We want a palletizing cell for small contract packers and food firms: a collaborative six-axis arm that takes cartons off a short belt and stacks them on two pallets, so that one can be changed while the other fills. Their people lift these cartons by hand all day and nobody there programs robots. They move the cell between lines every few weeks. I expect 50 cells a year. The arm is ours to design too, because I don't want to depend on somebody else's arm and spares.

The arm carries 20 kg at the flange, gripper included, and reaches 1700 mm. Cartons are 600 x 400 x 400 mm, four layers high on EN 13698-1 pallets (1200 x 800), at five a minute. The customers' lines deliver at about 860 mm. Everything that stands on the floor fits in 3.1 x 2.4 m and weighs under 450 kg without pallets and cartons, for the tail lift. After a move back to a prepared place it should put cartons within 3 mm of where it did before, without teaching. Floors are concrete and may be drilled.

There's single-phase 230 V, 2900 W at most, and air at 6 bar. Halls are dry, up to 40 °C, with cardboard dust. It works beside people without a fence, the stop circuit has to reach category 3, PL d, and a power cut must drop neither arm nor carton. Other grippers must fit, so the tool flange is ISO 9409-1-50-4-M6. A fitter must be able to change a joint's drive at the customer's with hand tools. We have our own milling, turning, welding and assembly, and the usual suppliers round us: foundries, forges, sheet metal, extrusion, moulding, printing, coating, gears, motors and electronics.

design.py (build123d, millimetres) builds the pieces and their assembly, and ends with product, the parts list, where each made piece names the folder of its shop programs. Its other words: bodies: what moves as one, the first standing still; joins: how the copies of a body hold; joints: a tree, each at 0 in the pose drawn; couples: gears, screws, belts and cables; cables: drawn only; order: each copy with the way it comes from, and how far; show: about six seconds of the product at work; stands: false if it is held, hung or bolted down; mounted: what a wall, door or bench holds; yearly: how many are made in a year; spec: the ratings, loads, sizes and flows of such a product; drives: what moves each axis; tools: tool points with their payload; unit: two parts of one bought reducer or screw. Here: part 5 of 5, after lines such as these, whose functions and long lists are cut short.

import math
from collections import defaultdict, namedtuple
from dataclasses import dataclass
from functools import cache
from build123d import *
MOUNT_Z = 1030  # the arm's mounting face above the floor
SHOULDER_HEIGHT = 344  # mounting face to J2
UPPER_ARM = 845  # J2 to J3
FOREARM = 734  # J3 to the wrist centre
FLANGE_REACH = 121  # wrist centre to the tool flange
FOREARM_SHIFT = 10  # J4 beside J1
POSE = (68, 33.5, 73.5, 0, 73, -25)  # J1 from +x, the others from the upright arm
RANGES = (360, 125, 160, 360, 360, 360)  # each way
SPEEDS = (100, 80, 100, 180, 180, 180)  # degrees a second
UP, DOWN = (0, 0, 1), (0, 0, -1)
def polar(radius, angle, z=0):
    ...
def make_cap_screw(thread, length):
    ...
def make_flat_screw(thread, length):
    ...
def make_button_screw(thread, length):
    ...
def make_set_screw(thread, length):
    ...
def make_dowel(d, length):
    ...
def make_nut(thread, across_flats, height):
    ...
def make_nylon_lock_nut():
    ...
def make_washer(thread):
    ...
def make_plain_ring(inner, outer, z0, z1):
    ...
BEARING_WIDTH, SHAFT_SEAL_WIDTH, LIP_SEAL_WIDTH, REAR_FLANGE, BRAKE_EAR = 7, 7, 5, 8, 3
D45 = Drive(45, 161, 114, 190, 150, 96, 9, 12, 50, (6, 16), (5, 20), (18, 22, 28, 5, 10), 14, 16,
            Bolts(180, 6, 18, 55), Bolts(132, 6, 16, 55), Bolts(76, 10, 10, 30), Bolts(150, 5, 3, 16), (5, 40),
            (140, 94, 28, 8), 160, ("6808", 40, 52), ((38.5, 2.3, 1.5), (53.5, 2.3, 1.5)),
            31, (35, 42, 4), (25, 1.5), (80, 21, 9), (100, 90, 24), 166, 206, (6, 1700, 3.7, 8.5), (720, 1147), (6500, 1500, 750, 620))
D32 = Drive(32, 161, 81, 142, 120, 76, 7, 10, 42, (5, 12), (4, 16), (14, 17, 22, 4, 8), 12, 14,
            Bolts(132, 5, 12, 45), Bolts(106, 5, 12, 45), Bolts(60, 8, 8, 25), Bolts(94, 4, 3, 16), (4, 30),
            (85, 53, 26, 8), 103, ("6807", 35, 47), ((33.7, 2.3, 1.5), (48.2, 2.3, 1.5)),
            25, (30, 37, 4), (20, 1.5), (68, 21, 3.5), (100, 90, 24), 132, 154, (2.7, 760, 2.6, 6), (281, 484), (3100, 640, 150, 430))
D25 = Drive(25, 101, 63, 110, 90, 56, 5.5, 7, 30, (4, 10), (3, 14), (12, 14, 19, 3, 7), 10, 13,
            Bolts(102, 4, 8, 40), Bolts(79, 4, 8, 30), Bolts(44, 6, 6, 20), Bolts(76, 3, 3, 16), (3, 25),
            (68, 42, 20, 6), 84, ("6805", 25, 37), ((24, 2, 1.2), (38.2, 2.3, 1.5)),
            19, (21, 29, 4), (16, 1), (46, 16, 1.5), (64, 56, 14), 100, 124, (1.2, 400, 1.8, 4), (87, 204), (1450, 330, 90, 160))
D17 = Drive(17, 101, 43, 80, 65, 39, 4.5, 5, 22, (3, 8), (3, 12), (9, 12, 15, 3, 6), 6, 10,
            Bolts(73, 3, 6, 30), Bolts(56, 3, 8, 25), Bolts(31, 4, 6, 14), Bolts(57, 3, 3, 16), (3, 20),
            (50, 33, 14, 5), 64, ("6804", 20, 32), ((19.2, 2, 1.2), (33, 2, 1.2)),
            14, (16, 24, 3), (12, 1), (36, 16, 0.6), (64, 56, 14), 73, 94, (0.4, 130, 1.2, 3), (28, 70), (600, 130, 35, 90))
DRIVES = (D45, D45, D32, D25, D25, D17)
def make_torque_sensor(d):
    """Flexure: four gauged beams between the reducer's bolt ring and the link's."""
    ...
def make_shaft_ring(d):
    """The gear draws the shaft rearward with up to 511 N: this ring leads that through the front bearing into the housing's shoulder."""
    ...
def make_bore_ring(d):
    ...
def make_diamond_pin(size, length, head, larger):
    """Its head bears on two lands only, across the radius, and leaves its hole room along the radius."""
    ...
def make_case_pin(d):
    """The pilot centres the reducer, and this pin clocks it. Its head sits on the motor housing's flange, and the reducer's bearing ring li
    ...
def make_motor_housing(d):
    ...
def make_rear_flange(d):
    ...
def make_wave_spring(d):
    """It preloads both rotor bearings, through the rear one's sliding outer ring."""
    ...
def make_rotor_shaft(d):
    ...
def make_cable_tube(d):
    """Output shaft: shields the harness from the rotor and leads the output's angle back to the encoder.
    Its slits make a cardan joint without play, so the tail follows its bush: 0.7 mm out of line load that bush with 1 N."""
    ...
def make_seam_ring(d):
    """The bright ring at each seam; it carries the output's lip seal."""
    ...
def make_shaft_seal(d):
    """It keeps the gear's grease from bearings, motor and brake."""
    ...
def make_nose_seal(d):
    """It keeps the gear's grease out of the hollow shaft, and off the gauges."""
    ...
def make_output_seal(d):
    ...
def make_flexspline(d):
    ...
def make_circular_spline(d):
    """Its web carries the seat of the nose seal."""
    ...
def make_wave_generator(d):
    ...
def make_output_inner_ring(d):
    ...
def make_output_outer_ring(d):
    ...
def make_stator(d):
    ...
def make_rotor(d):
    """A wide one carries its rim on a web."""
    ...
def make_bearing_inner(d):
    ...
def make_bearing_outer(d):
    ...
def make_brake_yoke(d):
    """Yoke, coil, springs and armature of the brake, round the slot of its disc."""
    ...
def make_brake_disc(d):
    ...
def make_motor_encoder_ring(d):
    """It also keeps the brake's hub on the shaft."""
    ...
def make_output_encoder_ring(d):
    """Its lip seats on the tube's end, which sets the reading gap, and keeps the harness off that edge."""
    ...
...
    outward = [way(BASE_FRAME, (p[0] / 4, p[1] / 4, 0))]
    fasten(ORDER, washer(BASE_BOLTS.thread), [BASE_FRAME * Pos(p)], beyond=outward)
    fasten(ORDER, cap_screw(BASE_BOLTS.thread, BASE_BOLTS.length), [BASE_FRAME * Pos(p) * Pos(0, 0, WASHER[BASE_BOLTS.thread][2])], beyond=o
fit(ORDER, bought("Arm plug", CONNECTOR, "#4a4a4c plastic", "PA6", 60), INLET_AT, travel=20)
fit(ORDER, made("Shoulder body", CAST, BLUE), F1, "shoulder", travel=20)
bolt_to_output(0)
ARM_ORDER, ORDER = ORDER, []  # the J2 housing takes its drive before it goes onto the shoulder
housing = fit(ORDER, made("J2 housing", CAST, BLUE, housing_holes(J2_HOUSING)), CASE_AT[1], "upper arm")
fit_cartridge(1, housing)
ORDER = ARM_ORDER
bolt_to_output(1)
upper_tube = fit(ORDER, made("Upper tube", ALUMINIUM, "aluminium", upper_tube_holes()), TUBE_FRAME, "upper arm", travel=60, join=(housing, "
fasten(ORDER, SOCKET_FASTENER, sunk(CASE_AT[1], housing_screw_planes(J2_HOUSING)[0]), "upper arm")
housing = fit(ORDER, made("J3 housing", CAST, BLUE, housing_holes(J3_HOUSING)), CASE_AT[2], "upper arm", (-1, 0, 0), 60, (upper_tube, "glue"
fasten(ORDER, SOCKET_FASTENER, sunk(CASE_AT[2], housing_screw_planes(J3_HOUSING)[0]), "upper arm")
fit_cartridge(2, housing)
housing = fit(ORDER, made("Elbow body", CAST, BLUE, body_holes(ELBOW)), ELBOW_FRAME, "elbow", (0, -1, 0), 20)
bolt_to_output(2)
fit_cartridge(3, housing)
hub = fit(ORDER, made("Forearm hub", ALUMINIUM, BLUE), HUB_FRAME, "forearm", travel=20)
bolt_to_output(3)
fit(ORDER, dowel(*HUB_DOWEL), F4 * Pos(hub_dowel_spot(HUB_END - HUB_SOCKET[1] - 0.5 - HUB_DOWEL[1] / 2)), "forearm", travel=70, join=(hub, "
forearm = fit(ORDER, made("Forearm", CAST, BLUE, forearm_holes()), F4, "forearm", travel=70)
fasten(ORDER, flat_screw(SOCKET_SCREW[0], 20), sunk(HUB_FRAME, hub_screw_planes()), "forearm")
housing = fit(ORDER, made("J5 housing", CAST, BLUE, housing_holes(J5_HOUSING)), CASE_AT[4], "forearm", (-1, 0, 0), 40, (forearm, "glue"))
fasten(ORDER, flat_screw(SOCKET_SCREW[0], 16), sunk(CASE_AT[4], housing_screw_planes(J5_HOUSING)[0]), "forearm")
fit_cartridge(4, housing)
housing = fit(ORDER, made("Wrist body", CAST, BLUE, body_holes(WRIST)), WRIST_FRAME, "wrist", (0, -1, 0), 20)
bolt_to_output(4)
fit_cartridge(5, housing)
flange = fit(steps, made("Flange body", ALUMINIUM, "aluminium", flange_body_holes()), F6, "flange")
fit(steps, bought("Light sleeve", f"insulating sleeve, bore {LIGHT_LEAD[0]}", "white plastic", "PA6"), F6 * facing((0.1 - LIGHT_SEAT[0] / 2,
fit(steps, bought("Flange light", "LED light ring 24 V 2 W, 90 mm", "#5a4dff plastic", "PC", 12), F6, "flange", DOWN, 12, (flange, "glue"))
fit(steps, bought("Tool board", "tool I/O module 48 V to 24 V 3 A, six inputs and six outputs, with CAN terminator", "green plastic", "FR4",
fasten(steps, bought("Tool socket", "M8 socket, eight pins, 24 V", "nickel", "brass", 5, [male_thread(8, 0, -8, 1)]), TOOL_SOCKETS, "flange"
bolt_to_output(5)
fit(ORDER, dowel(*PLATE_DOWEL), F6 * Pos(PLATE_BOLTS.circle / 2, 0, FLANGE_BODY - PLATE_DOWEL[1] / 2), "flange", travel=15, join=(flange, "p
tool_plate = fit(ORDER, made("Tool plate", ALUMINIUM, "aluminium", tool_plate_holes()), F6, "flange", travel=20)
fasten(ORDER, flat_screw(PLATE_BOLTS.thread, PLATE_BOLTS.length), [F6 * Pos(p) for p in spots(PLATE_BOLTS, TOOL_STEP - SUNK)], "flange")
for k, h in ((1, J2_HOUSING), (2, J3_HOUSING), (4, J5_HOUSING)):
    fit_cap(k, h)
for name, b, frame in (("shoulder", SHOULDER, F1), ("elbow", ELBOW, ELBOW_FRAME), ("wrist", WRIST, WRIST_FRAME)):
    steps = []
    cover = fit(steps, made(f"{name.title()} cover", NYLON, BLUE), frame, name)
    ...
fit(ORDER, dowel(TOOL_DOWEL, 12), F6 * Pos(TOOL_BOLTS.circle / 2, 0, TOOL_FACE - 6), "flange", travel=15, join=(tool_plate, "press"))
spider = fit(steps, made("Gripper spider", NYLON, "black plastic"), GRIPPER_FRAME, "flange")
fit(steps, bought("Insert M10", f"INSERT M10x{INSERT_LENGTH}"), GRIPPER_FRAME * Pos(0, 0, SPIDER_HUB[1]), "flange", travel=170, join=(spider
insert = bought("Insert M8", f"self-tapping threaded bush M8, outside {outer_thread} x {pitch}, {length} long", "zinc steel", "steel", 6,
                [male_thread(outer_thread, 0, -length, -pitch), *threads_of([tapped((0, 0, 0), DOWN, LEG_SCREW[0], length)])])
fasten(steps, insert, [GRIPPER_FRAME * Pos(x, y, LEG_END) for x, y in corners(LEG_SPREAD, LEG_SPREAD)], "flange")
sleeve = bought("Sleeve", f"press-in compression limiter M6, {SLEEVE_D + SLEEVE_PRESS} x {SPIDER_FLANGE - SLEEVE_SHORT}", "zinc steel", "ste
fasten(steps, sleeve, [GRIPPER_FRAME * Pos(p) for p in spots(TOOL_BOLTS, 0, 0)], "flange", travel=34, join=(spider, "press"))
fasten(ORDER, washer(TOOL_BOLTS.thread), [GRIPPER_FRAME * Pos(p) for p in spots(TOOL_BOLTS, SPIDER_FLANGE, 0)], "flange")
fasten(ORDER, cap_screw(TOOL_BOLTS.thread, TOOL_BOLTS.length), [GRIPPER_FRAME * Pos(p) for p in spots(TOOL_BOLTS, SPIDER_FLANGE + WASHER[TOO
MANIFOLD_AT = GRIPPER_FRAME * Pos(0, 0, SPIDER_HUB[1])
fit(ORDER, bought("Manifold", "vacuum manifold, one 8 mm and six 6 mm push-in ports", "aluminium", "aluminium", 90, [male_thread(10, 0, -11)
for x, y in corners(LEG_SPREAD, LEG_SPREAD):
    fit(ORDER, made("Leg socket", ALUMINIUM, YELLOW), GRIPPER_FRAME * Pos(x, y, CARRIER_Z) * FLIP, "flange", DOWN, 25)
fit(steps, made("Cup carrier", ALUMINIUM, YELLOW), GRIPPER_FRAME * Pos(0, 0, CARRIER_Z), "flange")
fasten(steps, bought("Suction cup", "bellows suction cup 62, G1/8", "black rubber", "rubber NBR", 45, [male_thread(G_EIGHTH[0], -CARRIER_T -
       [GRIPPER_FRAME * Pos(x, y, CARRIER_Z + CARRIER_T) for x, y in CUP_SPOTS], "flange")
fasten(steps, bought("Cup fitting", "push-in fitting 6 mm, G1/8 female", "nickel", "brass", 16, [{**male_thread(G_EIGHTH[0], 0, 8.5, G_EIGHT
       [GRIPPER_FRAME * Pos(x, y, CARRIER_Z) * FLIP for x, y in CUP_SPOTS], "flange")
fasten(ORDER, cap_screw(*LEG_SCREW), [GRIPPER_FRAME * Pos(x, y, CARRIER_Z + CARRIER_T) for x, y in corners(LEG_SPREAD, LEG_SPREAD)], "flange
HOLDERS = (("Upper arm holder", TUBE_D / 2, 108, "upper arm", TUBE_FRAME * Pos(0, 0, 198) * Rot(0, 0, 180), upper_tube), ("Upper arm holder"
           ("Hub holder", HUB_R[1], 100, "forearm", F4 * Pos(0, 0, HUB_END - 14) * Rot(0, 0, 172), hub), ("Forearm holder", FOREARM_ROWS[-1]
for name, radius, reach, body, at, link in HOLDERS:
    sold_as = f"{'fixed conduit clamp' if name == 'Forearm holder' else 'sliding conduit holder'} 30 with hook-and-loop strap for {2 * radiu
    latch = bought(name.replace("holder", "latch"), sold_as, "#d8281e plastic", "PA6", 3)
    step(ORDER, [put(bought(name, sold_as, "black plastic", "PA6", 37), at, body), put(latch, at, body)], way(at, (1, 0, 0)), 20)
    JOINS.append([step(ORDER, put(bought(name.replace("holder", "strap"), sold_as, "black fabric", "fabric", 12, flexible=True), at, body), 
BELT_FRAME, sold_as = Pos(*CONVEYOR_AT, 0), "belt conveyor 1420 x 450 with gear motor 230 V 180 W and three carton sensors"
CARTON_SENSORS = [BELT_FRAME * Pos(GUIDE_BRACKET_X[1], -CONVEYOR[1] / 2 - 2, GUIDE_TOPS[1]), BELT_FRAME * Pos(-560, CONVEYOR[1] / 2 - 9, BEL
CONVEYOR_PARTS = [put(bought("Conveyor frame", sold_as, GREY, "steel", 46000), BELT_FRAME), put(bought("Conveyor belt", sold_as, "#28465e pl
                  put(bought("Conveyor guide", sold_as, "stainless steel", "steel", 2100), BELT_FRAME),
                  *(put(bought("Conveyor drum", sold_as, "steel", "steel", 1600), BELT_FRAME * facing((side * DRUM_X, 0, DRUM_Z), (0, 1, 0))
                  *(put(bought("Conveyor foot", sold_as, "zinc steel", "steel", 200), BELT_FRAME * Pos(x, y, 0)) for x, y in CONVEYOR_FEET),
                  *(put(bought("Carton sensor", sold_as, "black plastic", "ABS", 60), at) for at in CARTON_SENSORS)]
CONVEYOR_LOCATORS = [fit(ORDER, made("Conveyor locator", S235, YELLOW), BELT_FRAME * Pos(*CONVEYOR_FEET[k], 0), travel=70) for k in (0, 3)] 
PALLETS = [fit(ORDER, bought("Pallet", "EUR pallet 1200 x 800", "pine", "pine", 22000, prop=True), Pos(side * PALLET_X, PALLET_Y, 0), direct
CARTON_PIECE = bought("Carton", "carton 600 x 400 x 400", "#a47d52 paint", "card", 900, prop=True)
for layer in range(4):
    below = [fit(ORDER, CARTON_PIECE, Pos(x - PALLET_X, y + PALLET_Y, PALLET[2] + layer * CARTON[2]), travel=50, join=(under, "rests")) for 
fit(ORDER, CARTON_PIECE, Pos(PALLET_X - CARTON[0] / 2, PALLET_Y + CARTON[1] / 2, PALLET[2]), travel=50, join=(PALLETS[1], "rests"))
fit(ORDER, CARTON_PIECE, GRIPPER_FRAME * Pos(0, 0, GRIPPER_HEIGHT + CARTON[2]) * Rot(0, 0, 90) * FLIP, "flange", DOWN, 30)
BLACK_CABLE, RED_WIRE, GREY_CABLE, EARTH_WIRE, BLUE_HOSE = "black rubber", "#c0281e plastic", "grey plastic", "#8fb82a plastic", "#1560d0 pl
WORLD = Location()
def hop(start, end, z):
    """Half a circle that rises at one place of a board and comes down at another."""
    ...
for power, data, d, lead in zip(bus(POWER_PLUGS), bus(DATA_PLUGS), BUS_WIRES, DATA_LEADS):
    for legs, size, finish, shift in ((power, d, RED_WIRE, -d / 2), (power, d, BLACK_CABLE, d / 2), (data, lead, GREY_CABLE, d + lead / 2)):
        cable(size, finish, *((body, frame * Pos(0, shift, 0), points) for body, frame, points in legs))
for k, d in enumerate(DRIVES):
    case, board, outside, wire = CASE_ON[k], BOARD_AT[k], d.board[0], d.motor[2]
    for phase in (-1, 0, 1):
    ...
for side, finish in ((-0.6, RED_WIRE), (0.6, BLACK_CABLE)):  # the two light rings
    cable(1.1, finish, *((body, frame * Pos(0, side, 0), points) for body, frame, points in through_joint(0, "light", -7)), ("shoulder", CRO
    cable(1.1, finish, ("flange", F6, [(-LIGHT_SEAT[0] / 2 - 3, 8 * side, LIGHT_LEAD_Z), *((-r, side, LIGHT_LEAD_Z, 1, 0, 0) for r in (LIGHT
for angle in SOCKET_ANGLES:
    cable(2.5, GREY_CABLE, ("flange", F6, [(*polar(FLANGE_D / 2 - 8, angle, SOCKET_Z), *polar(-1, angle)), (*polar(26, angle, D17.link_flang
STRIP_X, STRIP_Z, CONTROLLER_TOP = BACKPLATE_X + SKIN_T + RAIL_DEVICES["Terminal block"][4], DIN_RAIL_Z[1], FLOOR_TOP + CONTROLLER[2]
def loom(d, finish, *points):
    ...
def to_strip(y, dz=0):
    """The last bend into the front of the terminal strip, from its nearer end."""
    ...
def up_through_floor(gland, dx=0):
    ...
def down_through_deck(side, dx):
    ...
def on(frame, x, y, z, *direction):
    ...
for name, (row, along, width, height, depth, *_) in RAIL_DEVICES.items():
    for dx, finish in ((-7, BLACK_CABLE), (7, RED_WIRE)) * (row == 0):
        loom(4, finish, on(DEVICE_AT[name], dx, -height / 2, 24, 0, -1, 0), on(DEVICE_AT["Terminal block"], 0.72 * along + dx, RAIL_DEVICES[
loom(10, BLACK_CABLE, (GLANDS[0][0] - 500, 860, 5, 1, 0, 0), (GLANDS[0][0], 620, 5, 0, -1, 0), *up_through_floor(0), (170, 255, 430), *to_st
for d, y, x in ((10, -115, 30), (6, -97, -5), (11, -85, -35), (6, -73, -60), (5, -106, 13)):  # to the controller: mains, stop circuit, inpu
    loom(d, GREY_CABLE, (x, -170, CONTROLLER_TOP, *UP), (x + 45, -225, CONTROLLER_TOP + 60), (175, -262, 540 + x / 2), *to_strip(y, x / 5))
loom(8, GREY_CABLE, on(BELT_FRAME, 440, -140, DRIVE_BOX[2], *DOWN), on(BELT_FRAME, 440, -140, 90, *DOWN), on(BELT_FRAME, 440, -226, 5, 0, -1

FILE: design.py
for at, side in zip(PALLET_SENSORS, (1, -1)):
    loom(4, BLACK_CABLE, on(at, PALLET_SENSOR[0] / 2, 0, 26, 1, 0, 0), (side * (OUTER_RAIL_X - 130), 800, 3, -side, 0, 0), (GLANDS[2][0] + side * 260, 760, 3, -side, -0.3, 0), *up_through_floor(2, 2.3 * side), (185, 235, 400), *to_strip(70 + 5 * side))
loom(3, BLACK_CABLE, (FAN_X + 25, FAN_Y + FAN[0] / 2, FLOOR_TOP + 14, 0, 1, 0), (FAN_X + 25, -84, 200, *UP), (STRIP_X + 62, -90, 400, *UP), *to_strip(-20, -8))
for y, z in AIR_WAYS[:2]:  # pressure switch; vacuum valve and switch
    loom(4, GREY_CABLE, *((BACKPLATE_X + 20, y, height, *UP) for height in (AIR_Z + 15, z - 14)), *((BACKPLATE_X + dx, y, z, -1, 0, 0) for dx in (6, -8)), (BACKPLATE_X - 24, y, z + 16, *UP),
         *hop((BACKPLATE_X - 24, y), (44, y), CONTROLLER_TOP + 20), (44, y, CONTROLLER_TOP, *DOWN))
loom(4, EARTH_WIRE, (EARTH_SCREW[0], EARTH_SCREW[1] + EARTH_LUG[0], FLOOR_TOP + 3.2, 0, 1, 0), (EARTH_SCREW[0], -10, 195, *UP), (STRIP_X + 62, 105, 400, *UP), *to_strip(30, -10))
from_stud = lambda side: [(side * EARTH_STUD[0], EARTH_STUD[1] + EARTH_LUG[0], DOOR_Z + DOOR[1] - SKIN_T - 3.2, 0, 1, 0), (side * 252, 175, 735)]
loom(4, EARTH_WIRE, *from_stud(1), (245, 180, 560), *to_strip(55, 10))
loom(4, EARTH_WIRE, *from_stud(-1), (-180, 262, 640), (100, 262, 600), (205, 215, 520), *to_strip(48, 10))
loom(ARM_CABLE, BLACK_CABLE, (*DECK_WAYS[0][:2], CONTROLLER_TOP, *UP), (*DECK_WAYS[0][:2], DECK_TOP + 88, *UP), *(on(HOOD_BACK, *HOOD_WAYS[0][:2], z, *UP) for z in (-40, 20)),
     (0, 224, MOUNT_Z - 3, *UP), on(INLET_AT, 0, 0, 72, *DOWN), on(INLET_AT, 0, 0, 66, *DOWN))  # the arm's cable

# ---- console
for k, x in enumerate((*BUTTONS, STOP_X)):
    side, z = (-1) ** k, 27 + 4 * (k // 2)
    loom(3.2, GREY_CABLE, on(BAR_FRAME, x, side * BUTTON_THREAD / 2, z, 0, side, 0), *(on(BAR_FRAME, along, side * 24, z, 1, 0, 0) for along in (x + 12, BUTTONS[-1] + 16)), on(BAR_FRAME, BAR[0] / 2 - BAR_WALL, side * 4, z, 1, -side, 0))
loom(9, BLACK_CABLE, on(BAR_FRAME, BAR[0] / 2 + 26, 0, 33, 1, 0, 0), (232, -530, 830, 0, 1, 0), *down_through_deck(1, 8), (215, -215, 560, *DOWN), *to_strip(-60, 10))
loom(6, BLACK_CABLE, on(TABLET_FRAME, TABLET[0] / 2 + 24, 38 - TABLET[1] / 2, TABLET_MOUNT[1] + 6, 1, 0, 0), (214, -455, 870, 0, 1, -0.5), *down_through_deck(1, -8), (205, -205, 560, *DOWN), *to_strip(-35, 10))
loom(6, BLACK_CABLE, on(TABLET_FRAME, -TABLET[0] / 2 - 24, 38 - TABLET[1] / 2, TABLET_MOUNT[1] + 6, -1, 0, 0), (-214, -455, 870, 0, 1, -0.5), *down_through_deck(-1, 8), (-150, -200, CONTROLLER_TOP, *DOWN))
loom(9, BLACK_CABLE, on(PENDANT_FRAME, -PENDANT[0] / 2 + 5, 70, 26, -1, 0, 0), (-205, -312, 1090, 0, -0.3, -1), (-200, -400, 930, 0, -0.5, -1), (-190, -425, 866, *DOWN), *down_through_deck(-1, -8), (-180, -200, CONTROLLER_TOP, *DOWN))

# ---- conveyor's sensors
for at, x in zip(CARTON_SENSORS, (600, 260, 520)):
    y = point(BELT_FRAME.inverse() * at, 0, 0, 0)[1]
    side = math.copysign(1, y)
    loom(4, BLACK_CABLE, on(at, 20, 11 * side, 13, 0, side, 0), on(BELT_FRAME, point(BELT_FRAME.inverse() * at, 40, 0, 0)[0], side * 275, 800, *DOWN), on(BELT_FRAME, x, side * 270, 690), on(BELT_FRAME, x + 30, side * CONVEYOR[1] / 2, 680, 0, -side, 0))

# ---- air and vacuum
loom(HOSE_D, BLUE_HOSE, (-500, 845, 4, 1, 0, 0), *((100, y, 4, 0, -1, 0) for y in (640, 300)), (125, 165, 30, 1, -1, 0.6), *((*AIR_GLANDS[0], z, *UP) for z in (110, AIR_Z - 26)),
     *(on(AIR_AT[0], x, 0, AIR_AXIS, -1, 0, 0) for x in (20, 18)))
for before, after in zip(AIR_AT, AIR_AT[1:]):
    loom(HOSE_D, BLUE_HOSE, on(before, -18, 0, AIR_AXIS, -1, 0, 0), on(after, 18, 0, AIR_AXIS, -1, 0, 0))
loom(6, BLUE_HOSE, *((*AIR_GLANDS[1], z, *DOWN) for z in (AIR_Z - AIR_BOWL, FLOOR_Z - 30)))  # the drain
loom(SILENCER[3], BLUE_HOSE, *((*EXHAUST, z, *DOWN) for z in (AIR_Z - EJECTOR_LENGTH / 2, FLOOR_TOP)))
hose_y, hose_z = AIR_WAYS[2]
loom(HOSE_D, BLUE_HOSE, on(AIR_AT[2], -18, 0, AIR_AXIS, -1, 0, 0), *((x, hose_y, hose_z, -1, 0, 0) for x in (AIR_X - 26, BACKPLATE_X - 4)), *((BACKPLATE_X - 32, hose_y, z, *UP) for z in (hose_z + 28, 580)),
     (52, 60, 680, -0.2, 1, 0.1), *((*DECK_WAYS[2][:2], z, *UP) for z in (DECK_Z - 30, DECK_TOP + 10)), *(on(CONDUIT_START, 0, 0, z, *UP) for z in (-24, CONDUIT_GLAND[3])))
# The conduit is fast in its gland and in the last holder, and slides in the others. Of the 1225 mm up to the first holder, the widest wrap round the base takes 1145;
# the loop over the elbow pays out what J2 and J3 take.
# The vacuum hose runs from the filter to a push-in union, and the coil from there to the manifold; where the conduit hides the hose, only the conduit is drawn, without its corrugation
in_holder = lambda k: (HOLDERS[k][3], HOLDERS[k][4], [(HOLDERS[k][2], 0, z, *UP) for z in (-18, 18)])
cable(CONDUIT_D, "black plastic", (CELL, CONDUIT_START, [(0, 0, z, *UP) for z in (CONDUIT_GLAND[3], CONDUIT_GLAND[2] + 2)]), (CELL, WORLD, [(76, 300, 994), (138, 236, 1030), (166, 120, 1046), (146, -30, 1080), (70, -128, 1128)]),
      ("shoulder", WORLD, [(-32, -158, 1215), (-120, -124, 1345)]), in_holder(0), in_holder(1), ("elbow", WORLD, [(-44, 396, 2168), (42, 468, 2250), (158, 548, 2226)]),
      in_holder(2), ("forearm", F4, [(-88, 105, 390)]), in_holder(3))
COIL, COIL_RADIUS, COIL_PITCH, COIL_TURNS = F5 * facing((-62, 160, 96), (-0.1, -0.85, 0.5), (-1, 0.118, 0)), 26, 15, 6
UNION = [(-86, 142 - along / 4, 672 + along, 0, -1, 4) for along in (0, 32)]
cable(14, "black plastic", ("forearm", F4, UNION))
cable(HOSE_D, BLUE_HOSE, (*in_holder(3)[:2], [(HOLDERS[3][2], 0, 18, *UP)]), ("forearm", F4, [*UNION, (-55, 125, 800), (25, 150, 838)]),
      ("wrist", COIL, [(*polar(COIL_RADIUS, 90 * k, COIL_PITCH * k / 4), *polar(2 * math.pi * COIL_RADIUS, 90 * k + 90, COIL_PITCH)) for k in range(4 * COIL_TURNS + 1)]),
      ("flange", MANIFOLD_AT, [(-108, -8, 62), (-32, 0, MANIFOLD[1] + 48, 1, 0, 0), (0, 0, MANIFOLD[1] + 16, *DOWN), (0, 0, MANIFOLD[1] + 10, *DOWN)]))
for angle, (x, y) in zip(PORT_ANGLES, CUP_SPOTS):
    port_z = SPIDER_HUB[1] + PORT_Z
    cable(6, BLUE_HOSE, ("flange", GRIPPER_FRAME, [*((*polar(r, angle, port_z), *polar(1, angle)) for r in (PORT_REACH, 72 if x else 50)), (x, y, CARRIER_Z - FITTING_HEIGHT, *UP)]))


def copies(piece, shape):
    return [place * shape for place in PLACES[piece]]


if __name__ == "__main__":
    assembly = Compound(children=[
        *copies("Right inner rail", make_rail(-1, True)),  # Right inner rail
        *copies("Docking plate", make_docking_plate()),  # Docking plate
        *copies("Locator", make_locator()),  # Locator
        *copies("Flat screw M8x25", make_flat_screw(8, 25)),  # Flat screw M8x25
        *copies("Washer M8", make_washer(8)),  # Washer M8
        *copies("Lock nut M8", make_nylon_lock_nut()),  # Lock nut M8
        *copies("Left inner rail", make_rail(1, True)),  # Left inner rail
        *copies("Right outer rail", make_rail(1, False)),  # Right outer rail
        *copies("Pallet sensor", make_pallet_sensor()),  # Pallet sensor
        *copies("Hex bolt M8x16", make_hex_bolt(8, 16, 13, 5.3)),  # Hex bolt M8x16
        *copies("Left outer rail", make_rail(-1, False)),  # Left outer rail
        *copies("Floor plate", make_floor_plate()),  # Floor plate
        *copies("Foot boss", make_foot_boss()),  # Foot boss
        *copies("Post", make_box_tube("post")),  # Post
        *copies("End beam", make_box_tube("end beam")),  # End beam
        *copies("Cross member", make_box_tube("cross member")),  # Cross member
        *copies("Girder", make_box_tube("girder")),  # Girder
        *copies("Deck", make_deck()),  # Deck
        *copies("Riser", make_riser()),  # Riser
        *copies("Arm plate", make_arm_plate()),  # Arm plate
        *copies("Gusset", make_gusset()),  # Gusset
        *copies("Castor fork", make_castor_fork()),  # Castor fork
        *copies("Castor wheel", make_castor_wheel()),  # Castor wheel
        *copies("Cap screw M8x12", make_cap_screw(8, 12)),  # Cap screw M8x12

        *copies("Levelling foot", make_levelling_foot()),  # Levelling foot
        *copies("Lock nut M24", make_nut(24, 36, 12)),  # Lock nut M24
        *copies("Crossbar", make_crossbar()),  # Crossbar
        *copies("Foot clamp", make_foot_clamp()),  # Foot clamp
        *copies("Hex bolt M8x35", make_hex_bolt(8, 35, 13, 5.3)),  # Hex bolt M8x35
        *copies("Cable gland", make_cable_gland()),  # Cable gland
        *copies("Controller", make_controller()),  # Controller
        *copies("Cap screw M6x12", make_cap_screw(6, 12)),  # Cap screw M6x12
        *copies("Clinch nut", make_clinch_nut()),  # Clinch nut
        *copies("Backplate", make_bent_sheet("backplate")),  # Backplate
        *copies("Top hat rail", make_din_rail()),  # Top hat rail
        *copies("Button screw M5x8", make_button_screw(5, 8)),  # Button screw M5x8
        *copies("Isolator", make_rail_device("Isolator")),  # Isolator
        *copies("Breaker", make_rail_device("Breaker")),  # Breaker
        *copies("Motor protector", make_rail_device("Motor protector")),  # Motor protector
        *copies("Safety contactor", make_rail_device("Safety contactor")),  # Safety contactor
        *copies("Conveyor contactor", make_rail_device("Conveyor contactor")),  # Conveyor contactor
        *copies("Power supply", make_rail_device("Power supply")),  # Power supply
        *copies("Safety relay", make_rail_device("Safety relay")),  # Safety relay
        *copies("Network switch", make_rail_device("Network switch")),  # Network switch
        *copies("Terminal block", make_rail_device("Terminal block")),  # Terminal block
        *copies("Air regulator", make_air_unit(44, knob=55)),  # Air regulator
        *copies("Ejector", make_air_unit(EJECTOR_LENGTH)),  # Ejector
        *copies("Vacuum filter", make_air_unit(44, knob=0)),  # Vacuum filter
        *copies("Signal grommet", make_grommet(SMALL_WAY, SKIN_T, 4)),  # Signal grommet
        *copies("Hose grommet", make_grommet(SMALL_WAY, SKIN_T, HOSE_D)),  # Hose grommet
        *copies("Silencer", make_silencer()),  # Silencer
        *copies("Air cover", make_bent_sheet("air cover")),  # Air cover
        *copies("Earth lug M6", make_earth_lug(6)),  # Earth lug M6
        *copies("Fan", make_fan()),  # Fan
        *copies("Cap screw M4x35", make_cap_screw(4, 35)),  # Cap screw M4x35
        *copies("Plinth end", make_bent_sheet("plinth end")),  # Plinth end
        *copies("Shell end", make_bent_sheet("shell end")),  # Shell end
        *copies("Clinch stud", make_clinch_stud(PIN[1])),  # Clinch stud
        *copies("Sill", make_bent_sheet("sill")),  # Sill
        *copies("Header", make_bent_sheet("header")),  # Header
        *copies("Flat screw M5x12", make_flat_screw(5, 12)),  # Flat screw M5x12
        *copies("Side panel", make_bent_sheet("side panel")),  # Side panel
        *copies("Recessed grip", make_recessed_grip()),  # Recessed grip
        *copies("Earth stud", make_clinch_stud(EARTH_STUD_LENGTH)),  # Earth stud
        *copies("Earth lug M4", make_earth_lug(4)),  # Earth lug M4
        *copies("Nut M4", make_nut(4, 7, 3.2)),  # Nut M4
        *copies("Lock barrel", make_lock_barrel()),  # Lock barrel
        *copies("Lock nut M16", make_nut(16, 24, 8)),  # Lock nut M16
        *copies("Lock cam", make_lock_cam()),  # Lock cam
        *copies("Door", make_bent_sheet("door")),  # Door
        *copies("Handle cam", make_handle_cam()),  # Handle cam
        *copies("Swing handle", make_swing_handle()),  # Swing handle
        *copies("Outlet filter", make_outlet_filter()),  # Outlet filter
        *copies("Deck grommet 32", make_split_grommet(DECK_T)),  # Deck grommet 32
        *copies("Deck grommet 14", make_grommet(SMALL_WAY, DECK_T, HOSE_D)),  # Deck grommet 14
        *copies("Deck grommet 40", make_twin_grommet(40)),  # Deck grommet 40
        *copies("Hood", make_bent_sheet("hood")),  # Hood
        *copies("Cable grommet", make_split_grommet(SKIN_T)),  # Cable grommet
        *copies("Conduit gland", make_conduit_gland()),  # Conduit gland
        *copies("Gland nut", make_nut(*CONDUIT_GLAND[:2], 7)),  # Gland nut
        *copies("Console plate", make_console_plate()),  # Console plate
        *copies("Screen stand", make_bent_sheet("screen stand")),  # Screen stand
        *copies("Button screw M5x12", make_button_screw(5, 12)),  # Button screw M5x12
        *copies("Button bar lid", make_bar_lid()),  # Button bar lid
        *copies("Push button", make_push_button()),  # Push button
        *copies("Selector", make_push_button()),  # Selector
        *copies("Stop collar", make_stop_collar()),  # Stop collar
        *copies("Stop button", make_stop_button(42, 34)),  # Stop button
        *copies("Button nut", make_nut(BUTTON_THREAD, 26, 5)),  # Button nut
        *copies("Button bar base", make_bar_base()),  # Button bar base
        *copies("Button screw M5x16", make_button_screw(5, 16)),  # Button screw M5x16
        *copies("Tablet", make_tablet()),  # Tablet
        *copies("Tablet screen", make_tablet_screen()),  # Tablet screen
        *copies("Pendant back", make_pendant_back()),  # Pendant back
        *copies("Pendant front", make_pendant_front()),  # Pendant front
        *copies("Pendant screen", make_pendant_screen()),  # Pendant screen
        *copies("Pendant collar", make_plain_ring(0, PENDANT_COLLAR[0], 0, PENDANT_COLLAR[1])),  # Pendant collar
        *copies("Pendant stop", make_stop_button(30, 20)),  # Pendant stop
        *copies("Button screw M4x14", make_button_screw(4, 14)),  # Button screw M4x14
        *copies("Button screw M6x12", make_button_screw(6, 12)),  # Button screw M6x12
        *copies("Flat screw M6x14", make_flat_screw(6, 14)),  # Flat screw M6x14
        *copies("Dowel 8x20", make_dowel(8, 20)),  # Dowel 8x20
        *copies("Diamond pin 6x20", make_diamond_pin(*BASE_PIN, BASE_DOWEL[1] / 2, BASE_DOWEL[0] - BASE_PIN[0])),  # Diamond pin 6x20
        *copies("Arm base", make_arm_base()),  # Arm base
        *copies("Base socket", make_panel_socket(INLET_THREAD, 12, 24, 12)),  # Base socket
        *copies("Motor housing 45", make_motor_housing(D45)),  # Motor housing 45
        *copies("Shaft seal 45", make_shaft_seal(D45)),  # Shaft seal 45
        *copies("Shaft snap ring 45", make_shaft_ring(D45)),  # Shaft snap ring 45
        *copies("Bore snap ring 45", make_bore_ring(D45)),  # Bore snap ring 45
        *copies("Diamond pin 5x20", make_case_pin(D45)),  # Diamond pin 5x20
        *copies("Stator 45", make_stator(D45)),  # Stator 45
        *copies("Rotor shaft 45", make_rotor_shaft(D45)),  # Rotor shaft 45
        *copies("Rotor 45", make_rotor(D45)),  # Rotor 45
        *copies("Bearing inner ring 45", make_bearing_inner(D45)),  # Bearing inner ring 45
        *copies("Bearing outer ring 45", make_bearing_outer(D45)),  # Bearing outer ring 45
        *copies("Tail bush 45", make_tail_bush(D45)),  # Tail bush 45
        *copies("Wave spring 45", make_wave_spring(D45)),  # Wave spring 45
        *copies("Rear flange 45", make_rear_flange(D45)),  # Rear flange 45
        *copies("Lead sleeve 45", make_lead_sleeve(D45.motor[3], REAR_FLANGE + 2)),  # Lead sleeve 45
        *copies("Cap screw M5x16", make_cap_screw(5, 16)),  # Cap screw M5x16
        *copies("Brake yoke 45", make_brake_yoke(D45)),  # Brake yoke 45
        *copies("Brake disc 45", make_brake_disc(D45)),  # Brake disc 45
        *copies("Standoff M3x25", make_standoff(25)),  # Standoff M3x25
        *copies("Motor encoder ring 45", make_motor_encoder_ring(D45)),  # Motor encoder ring 45
        *copies("Set screw M3x6", make_set_screw(3, 6)),  # Set screw M3x6
        *copies("Flexspline 45", make_flexspline(D45)),  # Flexspline 45
        *copies("Wave generator 45", make_wave_generator(D45)),  # Wave generator 45
        *copies("Circular spline 45", make_circular_spline(D45)),  # Circular spline 45
        *copies("Output bearing inner ring 45", make_output_inner_ring(D45)),  # Output bearing inner ring 45
        *copies("Output bearing outer ring 45", make_output_outer_ring(D45)),  # Output bearing outer ring 45
        *copies("Cap screw M5x40", make_cap_screw(5, 40)),  # Cap screw M5x40
        *copies("Nose seal 45", make_nose_seal(D45)),  # Nose seal 45
        *copies("Torque sensor 45", make_torque_sensor(D45)),  # Torque sensor 45
        *copies("Gauge bridge 45", make_gauge_foil(D45)),  # Gauge bridge 45
        *copies("Cable tube 45", make_cable_tube(D45)),  # Cable tube 45
        *copies("Dowel 6x16", make_dowel(6, 16)),  # Dowel 6x16
        *copies("Sensor gasket 45", make_sensor_gasket(D45)),  # Sensor gasket 45
        *copies("Encoder board 45", make_encoder_reader(D45)),  # Encoder board 45
        *copies("Output encoder ring 45", make_output_encoder_ring(D45)),  # Output encoder ring 45
        *copies("Set screw M3x5", make_set_screw(3, 5)),  # Set screw M3x5
        *copies("Cable bush 45", make_cable_bush(D45)),  # Cable bush 45
        *copies("Standoff M3x15", make_standoff(15)),  # Standoff M3x15
        *copies("Heat bridge", make_heat_bridge()),  # Heat bridge
        *copies("Cap screw M3x45", make_cap_screw(3, 45)),  # Cap screw M3x45
        *copies("Gap pad", make_gap_pad()),  # Gap pad
        *copies("Drive board 100", make_drive_board(*D45.board)),  # Drive board 100
        *copies("Cap screw M3x8", make_cap_screw(3, 8)),  # Cap screw M3x8
        *copies("Cap screw M6x55", make_cap_screw(6, 55)),  # Cap screw M6x55
        *copies("Seam ring 45", make_seam_ring(D45)),  # Seam ring 45
        *copies("Lip seal 45", make_output_seal(D45)),  # Lip seal 45
        *copies("Cap screw M10x30", make_cap_screw(10, 30)),  # Cap screw M10x30
        *copies("Arm plug", make_arm_plug()),  # Arm plug
        *copies("Shoulder body", make_body(SHOULDER)),  # Shoulder body
        *copies("Washer M10", make_washer(10)),  # Washer M10
        *copies("J2 housing", make_housing(J2_HOUSING)),  # J2 housing
        *copies("Upper tube", make_upper_tube()),  # Upper tube
        *copies("J3 housing", make_housing(J3_HOUSING)),  # J3 housing
        *copies("Motor housing 32", make_motor_housing(D32)),  # Motor housing 32
        *copies("Shaft seal 32", make_shaft_seal(D32)),  # Shaft seal 32
        *copies("Shaft snap ring 32", make_shaft_ring(D32)),  # Shaft snap ring 32
        *copies("Bore snap ring 32", make_bore_ring(D32)),  # Bore snap ring 32
        *copies("Diamond pin 4x16", make_case_pin(D32)),  # Diamond pin 4x16
        *copies("Stator 32", make_stator(D32)),  # Stator 32
        *copies("Rotor shaft 32", make_rotor_shaft(D32)),  # Rotor shaft 32
        *copies("Rotor 32", make_rotor(D32)),  # Rotor 32
        *copies("Bearing inner ring 32", make_bearing_inner(D32)),  # Bearing inner ring 32
        *copies("Bearing outer ring 32", make_bearing_outer(D32)),  # Bearing outer ring 32
        *copies("Tail bush 32", make_tail_bush(D32)),  # Tail bush 32
        *copies("Wave spring 32", make_wave_spring(D32)),  # Wave spring 32
        *copies("Rear flange 32", make_rear_flange(D32)),  # Rear flange 32
        *copies("Lead sleeve 32", make_lead_sleeve(D32.motor[3], REAR_FLANGE + 2)),  # Lead sleeve 32
        *copies("Cap screw M4x16", make_cap_screw(4, 16)),  # Cap screw M4x16
        *copies("Brake yoke 32", make_brake_yoke(D32)),  # Brake yoke 32
        *copies("Brake disc 32", make_brake_disc(D32)),  # Brake disc 32
        *copies("Motor encoder ring 32", make_motor_encoder_ring(D32)),  # Motor encoder ring 32
        *copies("Flexspline 32", make_flexspline(D32)),  # Flexspline 32
        *copies("Wave generator 32", make_wave_generator(D32)),  # Wave generator 32
        *copies("Circular spline 32", make_circular_spline(D32)),  # Circular spline 32
        *copies("Output bearing inner ring 32", make_output_inner_ring(D32)),  # Output bearing inner ring 32
        *copies("Output bearing outer ring 32", make_output_outer_ring(D32)),  # Output bearing outer ring 32
        *copies("Cap screw M4x30", make_cap_screw(4, 30)),  # Cap screw M4x30
        *copies("Nose seal 32", make_nose_seal(D32)),  # Nose seal 32
        *copies("Torque sensor 32", make_torque_sensor(D32)),  # Torque sensor 32
        *copies("Gauge bridge 32", make_gauge_foil(D32)),  # Gauge bridge 32
        *copies("Cable tube 32", make_cable_tube(D32)),  # Cable tube 32
        *copies("Dowel 5x12", make_dowel(5, 12)),  # Dowel 5x12
        *copies("Sensor gasket 32", make_sensor_gasket(D32)),  # Sensor gasket 32
        *copies("Encoder board 32", make_encoder_reader(D32)),  # Encoder board 32
        *copies("Output encoder ring 32", make_output_encoder_ring(D32)),  # Output encoder ring 32
        *copies("Cable bush 32", make_cable_bush(D32)),  # Cable bush 32
        *copies("Cap screw M5x45", make_cap_screw(5, 45)),  # Cap screw M5x45
        *copies("Seam ring 32", make_seam_ring(D32)),  # Seam ring 32
        *copies("Lip seal 32", make_output_seal(D32)),  # Lip seal 32
        *copies("Elbow body", make_body(ELBOW)),  # Elbow body
        *copies("Cap screw M8x25", make_cap_screw(8, 25)),  # Cap screw M8x25
        *copies("Motor housing 25", make_motor_housing(D25)),  # Motor housing 25
        *copies("Shaft seal 25", make_shaft_seal(D25)),  # Shaft seal 25
        *copies("Shaft snap ring 25", make_shaft_ring(D25)),  # Shaft snap ring 25
        *copies("Bore snap ring 25", make_bore_ring(D25)),  # Bore snap ring 25
        *copies("Diamond pin 3x14", make_case_pin(D25)),  # Diamond pin 3x14
        *copies("Stator 25", make_stator(D25)),  # Stator 25
        *copies("Rotor shaft 25", make_rotor_shaft(D25)),  # Rotor shaft 25
        *copies("Rotor 25", make_rotor(D25)),  # Rotor 25
        *copies("Bearing inner ring 25", make_bearing_inner(D25)),  # Bearing inner ring 25
        *copies("Bearing outer ring 25", make_bearing_outer(D25)),  # Bearing outer ring 25
        *copies("Tail bush 25", make_tail_bush(D25)),  # Tail bush 25
        *copies("Wave spring 25", make_wave_spring(D25)),  # Wave spring 25
        *copies("Rear flange 25", make_rear_flange(D25)),  # Rear flange 25
        *copies("Lead sleeve 25", make_lead_sleeve(D25.motor[3], REAR_FLANGE + 2)),  # Lead sleeve 25
        *copies("Cap screw M3x16", make_cap_screw(3, 16)),  # Cap screw M3x16
        *copies("Brake yoke 25", make_brake_yoke(D25)),  # Brake yoke 25
        *copies("Brake disc 25", make_brake_disc(D25)),  # Brake disc 25
        *copies("Standoff M3x20", make_standoff(20)),  # Standoff M3x20
        *copies("Motor encoder ring 25", make_motor_encoder_ring(D25)),  # Motor encoder ring 25
        *copies("Flexspline 25", make_flexspline(D25)),  # Flexspline 25
        *copies("Wave generator 25", make_wave_generator(D25)),  # Wave generator 25
        *copies("Circular spline 25", make_circular_spline(D25)),  # Circular spline 25
        *copies("Output bearing inner ring 25", make_output_inner_ring(D25)),  # Output bearing inner ring 25
        *copies("Output bearing outer ring 25", make_output_outer_ring(D25)),  # Output bearing outer ring 25
        *copies("Cap screw M3x25", make_cap_screw(3, 25)),  # Cap screw M3x25
        *copies("Nose seal 25", make_nose_seal(D25)),  # Nose seal 25
        *copies("Torque sensor 25", make_torque_sensor(D25)),  # Torque sensor 25
        *copies("Gauge bridge 25", make_gauge_foil(D25)),  # Gauge bridge 25
        *copies("Cable tube 25", make_cable_tube(D25)),  # Cable tube 25
        *copies("Dowel 4x10", make_dowel(4, 10)),  # Dowel 4x10
        *copies("Sensor gasket 25", make_sensor_gasket(D25)),  # Sensor gasket 25
        *copies("Encoder board 25", make_encoder_reader(D25)),  # Encoder board 25
        *copies("Output encoder ring 25", make_output_encoder_ring(D25)),  # Output encoder ring 25
        *copies("Cable bush 25", make_cable_bush(D25)),  # Cable bush 25
        *copies("Drive board 64", make_drive_board(*D25.board)),  # Drive board 64
        *copies("Cap screw M4x40", make_cap_screw(4, 40)),  # Cap screw M4x40
        *copies("Seam ring 25", make_seam_ring(D25)),  # Seam ring 25
        *copies("Lip seal 25", make_output_seal(D25)),  # Lip seal 25
        *copies("Forearm hub", make_forearm_hub()),  # Forearm hub
        *copies("Washer M6", make_washer(6)),  # Washer M6
        *copies("Cap screw M6x20", make_cap_screw(6, 20)),  # Cap screw M6x20
        *copies("Dowel 4x12", make_dowel(4, 12)),  # Dowel 4x12
        *copies("Forearm", make_forearm()),  # Forearm
        *copies("Flat screw M6x20", make_flat_screw(6, 20)),  # Flat screw M6x20
        *copies("J5 housing", make_housing(J5_HOUSING)),  # J5 housing
        *copies("Flat screw M6x16", make_flat_screw(6, 16)),  # Flat screw M6x16
        *copies("Wrist body", make_body(WRIST)),  # Wrist body
        *copies("Motor housing 17", make_motor_housing(D17)),  # Motor housing 17
        *copies("Shaft seal 17", make_shaft_seal(D17)),  # Shaft seal 17
        *copies("Shaft snap ring 17", make_shaft_ring(D17)),  # Shaft snap ring 17
        *copies("Bore snap ring 17", make_bore_ring(D17)),  # Bore snap ring 17
        *copies("Diamond pin 3x12", make_case_pin(D17)),  # Diamond pin 3x12
        *copies("Stator 17", make_stator(D17)),  # Stator 17
        *copies("Rotor shaft 17", make_rotor_shaft(D17)),  # Rotor shaft 17
        *copies("Rotor 17", make_rotor(D17)),  # Rotor 17
        *copies("Bearing inner ring 17", make_bearing_inner(D17)),  # Bearing inner ring 17
        *copies("Bearing outer ring 17", make_bearing_outer(D17)),  # Bearing outer ring 17
        *copies("Tail bush 17", make_tail_bush(D17)),  # Tail bush 17
        *copies("Wave spring 17", make_wave_spring(D17)),  # Wave spring 17
        *copies("Rear flange 17", make_rear_flange(D17)),  # Rear flange 17
        *copies("Lead sleeve 17", make_lead_sleeve(D17.motor[3], REAR_FLANGE + 2)),  # Lead sleeve 17
        *copies("Brake yoke 17", make_brake_yoke(D17)),  # Brake yoke 17
        *copies("Brake disc 17", make_brake_disc(D17)),  # Brake disc 17
        *copies("Motor encoder ring 17", make_motor_encoder_ring(D17)),  # Motor encoder ring 17
        *copies("Flexspline 17", make_flexspline(D17)),  # Flexspline 17
        *copies("Wave generator 17", make_wave_generator(D17)),  # Wave generator 17
        *copies("Circular spline 17", make_circular_spline(D17)),  # Circular spline 17
        *copies("Output bearing inner ring 17", make_output_inner_ring(D17)),  # Output bearing inner ring 17
        *copies("Output bearing outer ring 17", make_output_outer_ring(D17)),  # Output bearing outer ring 17
        *copies("Cap screw M3x20", make_cap_screw(3, 20)),  # Cap screw M3x20
        *copies("Nose seal 17", make_nose_seal(D17)),  # Nose seal 17
        *copies("Torque sensor 17", make_torque_sensor(D17)),  # Torque sensor 17
        *copies("Gauge bridge 17", make_gauge_foil(D17)),  # Gauge bridge 17
        *copies("Cable tube 17", make_cable_tube(D17)),  # Cable tube 17
        *copies("Dowel 3x8", make_dowel(3, 8)),  # Dowel 3x8
        *copies("Sensor gasket 17", make_sensor_gasket(D17)),  # Sensor gasket 17
        *copies("Encoder board 17", make_encoder_reader(D17)),  # Encoder board 17
        *copies("Output encoder ring 17", make_output_encoder_ring(D17)),  # Output encoder ring 17
        *copies("Cable bush 17", make_cable_bush(D17)),  # Cable bush 17
        *copies("Cap screw M3x30", make_cap_screw(3, 30)),  # Cap screw M3x30
        *copies("Seam ring 17", make_seam_ring(D17)),  # Seam ring 17
        *copies("Lip seal 17", make_output_seal(D17)),  # Lip seal 17
        *copies("Flange body", make_flange_body()),  # Flange body
        *copies("Light sleeve", make_lead_sleeve(*LIGHT_LEAD)),  # Light sleeve
        *copies("Flange light", make_flange_light()),  # Flange light
        *copies("Tool board", make_tool_board()),  # Tool board
        *copies("Tool socket", make_panel_socket(8, 8, 9, 8)),  # Tool socket
        *copies("Cap screw M4x14", make_cap_screw(4, 14)),  # Cap screw M4x14
        *copies("Tool plate", make_tool_plate()),  # Tool plate
        *copies("Flat screw M4x12", make_flat_screw(4, 12)),  # Flat screw M4x12
        *copies("J2 cap", make_housing_cap(J2_HOUSING)),  # J2 cap
        *copies("J2 cap seal", make_cap_seal(J2_HOUSING)),  # J2 cap seal
        *copies("Cover screw 3x14", make_flat_screw(*COVER_SCREW)),  # Cover screw 3x14
        *copies("J3 cap", make_housing_cap(J3_HOUSING)),  # J3 cap
        *copies("J3 cap seal", make_cap_seal(J3_HOUSING)),  # J3 cap seal
        *copies("J5 cap", make_housing_cap(J5_HOUSING)),  # J5 cap
        *copies("J5 cap seal", make_cap_seal(J5_HOUSING)),  # J5 cap seal
        *copies("Shoulder cover", make_body_cover(SHOULDER)),  # Shoulder cover
        *copies("Shoulder sealant", make_cover_sealant(SHOULDER)),  # Shoulder sealant
        *copies("Shoulder light", make_shoulder_light()),  # Shoulder light
        *copies("Elbow cover", make_body_cover(ELBOW)),  # Elbow cover
        *copies("Elbow sealant", make_cover_sealant(ELBOW)),  # Elbow sealant
        *copies("Cover screw 3x16", make_flat_screw(3, 16)),  # Cover screw 3x16
        *copies("Wrist cover", make_body_cover(WRIST)),  # Wrist cover
        *copies("Wrist sealant", make_cover_sealant(WRIST)),  # Wrist sealant
        *copies("Dowel 6x12", make_dowel(6, 12)),  # Dowel 6x12
        *copies("Gripper spider", make_gripper_spider()),  # Gripper spider
        *copies("Insert M10", make_plain_ring(10, 11, -INSERT_LENGTH, 0)),  # Insert M10
        *copies("Insert M8", make_plain_ring(LEG_SCREW[0], LEG_INSERT[0], -LEG_INSERT[2], 0)),  # Insert M8
        *copies("Sleeve", make_sleeve()),  # Sleeve
        *copies("Cap screw M6x25", make_cap_screw(6, 25)),  # Cap screw M6x25
        *copies("Manifold", make_manifold()),  # Manifold
        *copies("Leg socket", make_leg_socket()),  # Leg socket
        *copies("Cup carrier", make_cup_carrier()),  # Cup carrier
        *copies("Suction cup", make_bellows_cup()),  # Suction cup
        *copies("Cup fitting", make_cup_fitting()),  # Cup fitting
        *copies("Upper arm latch", make_holder_latch(HOLDERS[0][2])),  # Upper arm latch
        *copies("Upper arm holder", make_conduit_holder(*HOLDERS[0][1:3])),  # Upper arm holder
        *copies("Upper arm strap", make_holder_strap(HOLDERS[0][1])),  # Upper arm strap
        *copies("Hub latch", make_holder_latch(HOLDERS[2][2])),  # Hub latch
        *copies("Hub holder", make_conduit_holder(*HOLDERS[2][1:3])),  # Hub holder
        *copies("Hub strap", make_holder_strap(HOLDERS[2][1])),  # Hub strap
        *copies("Forearm latch", make_holder_latch(HOLDERS[3][2])),  # Forearm latch
        *copies("Forearm holder", make_conduit_holder(*HOLDERS[3][1:3], fixed=True)),  # Forearm holder
        *copies("Forearm strap", make_holder_strap(HOLDERS[3][1])),  # Forearm strap
        *copies("Conveyor frame", make_conveyor_frame()),  # Conveyor frame
        *copies("Conveyor belt", make_conveyor_belt()),  # Conveyor belt
        *copies("Conveyor guide", make_conveyor_guide()),  # Conveyor guide
        *copies("Conveyor drum", make_conveyor_drum()),  # Conveyor drum
        *copies("Conveyor foot", make_conveyor_foot()),  # Conveyor foot
        *copies("Conveyor locator", make_conveyor_locator()),  # Conveyor locator
        *copies("Carton sensor", make_carton_sensor()),  # Carton sensor
        *copies("Pallet", make_pallet()),  # Pallet
        *copies("Carton", make_carton()),  # Carton
    ])

AXES = [(f"J{k + 1}", LINKS[k], LINKS[k + 1], point(CASE_AT[k], 0, 0, 0), way(CASE_AT[k], UP if k in (0, 3, 5) else DOWN)) for k in range(6)]
TURNED = (0, *POSE[1:3], 0, 0, 0)  # J2 and J3 have their range about the upright arm
PICK = (CONVEYOR_AT[0] + GUIDE_BRACKET_X[1] + 15 - CARTON[1] / 2, CONVEYOR_AT[1], BELT_Z + 1)  # the belt stops when the carton's front passes the last sensor
SET_DOWN = (PALLET_X + CARTON[0] / 2 + 5, PALLET_Y + CARTON[1] / 2, PALLET[2] + 1)


def carry(to, yaw, seconds, aside=0, above=0, roll=0):
    x, y, z = to[0] + aside, to[1], to[2] + above + CARTON[2] + GRIPPER_HEIGHT + FLANGE_REACH - MOUNT_Z - SHOULDER_HEIGHT
    radius = math.sqrt(x * x + y * y - FOREARM_SHIFT**2)
    elbow = math.acos((radius**2 + z**2 - UPPER_ARM**2 - FOREARM**2) / (2 * UPPER_ARM * FOREARM))
    j1, j3 = math.degrees(math.atan2(y, x) - math.atan2(FOREARM_SHIFT, radius)), math.degrees(elbow)
    j2 = math.degrees(math.atan2(radius, z) - math.atan2(FOREARM * math.sin(elbow), UPPER_ARM + FOREARM * math.cos(elbow)))
    angles = (j1, j2, j3, roll, 180 - j2 - j3, j1 - 180 - GRIPPER_TURN - yaw)
    return {"move": {f"J{k + 1}": round(angle - drawn, 2) for k, (angle, drawn) in enumerate(zip(angles, POSE))}, "seconds": seconds}

product = {
    "name": "Cobot palletizing cell",
    "yearly": 50,
    "pieces": PIECES,
    "bodies": BODIES,
    "joins": JOINS,
    # The ranges are the arm's own; in the cell the controller keeps J1 within a turn and J4 to J6 within half a turn each way, for conduit and hose
    "joints": [{"name": name, "type": "hinge", "on": on, "moves": moves, "at": at, "axis": axis, "range": [-limit - turned, limit - turned]} for (name, on, moves, at, axis), limit, turned in zip(AXES, RANGES, TURNED)]
    + [{"name": f"{name} rotor", "type": "hinge", "on": on, "moves": f"{name} rotor", "at": at, "axis": way(frame)} for (name, _, _, at, _), on, frame in zip(AXES, CASE_ON, CASE_AT)],
    "couples": [{"follows": f"J{k + 1} rotor", "drive": f"J{k + 1}", "ratio": d.ratio * (-1 if k in (2, 4) else 1), "between": gear, "unit": True} for k, (d, gear) in enumerate(zip(DRIVES, GEARS))],
    "drives": [{"joint": f"J{k + 1}", "by": motor, "rated": d.torque[0], "peak": d.torque[1], "speed": speed, "brake": True} for k, (d, motor, speed) in enumerate(zip(DRIVES, MOTORS, SPEEDS))],
    "tools": [{"on": tool_plate, "at": point(F6, 0, 0, TOOL_FACE), "payload_kg": 20}],
    "cables": CABLES,
    "order": ORDER,
    "stands": False,
    "mounted": RAILS + CONVEYOR_LOCATORS + [name for name in CONVEYOR_PARTS if "foot" in name] + PALLETS,  # M10 anchors, not drawn, hold the rails and the conveyor's locators; conveyor and pallets only stand on the floor
    "show": [carry(PICK, 0, 0.9, above=220), carry(PICK, 0, 0.6), carry(PICK, 0, 0.6, above=260), carry((800, 850, 1050), -45, 0.8, roll=14), carry(SET_DOWN, -90, 0.9, aside=90, above=520),
             carry(SET_DOWN, -90, 0.9), carry(SET_DOWN, -90, 0.8, aside=90, above=700), {"move": {f"J{k + 1}": 0 for k in range(6)}, "seconds": 1}],
    "spec": {"grams": 391000, "volts": 230, "watts": 2900, "mates": [[tool_plate, "PCD 50"]],  # grams is an estimate: arm 74 kg, gripper 2, cabinet 205, floor frame and conveyor locators 55, conveyor 55
             "flows": [{"of": "air", "bar": -0.7, "in": point(frame, *start), "out": point(frame, *end), "bore": 2.5} for frame, start, end in (  # a hose joins the two
                 (GRIPPER_FRAME, (*CUP_SPOTS[1], CARRIER_Z + CARRIER_T + 16), (*CUP_SPOTS[1], CARRIER_Z - FITTING_HEIGHT + 3)),
                 (MANIFOLD_AT, polar(PORT_REACH - 3, PORT_ANGLES[1], PORT_Z), (0, 0, MANIFOLD[1] + 5)))]},
}
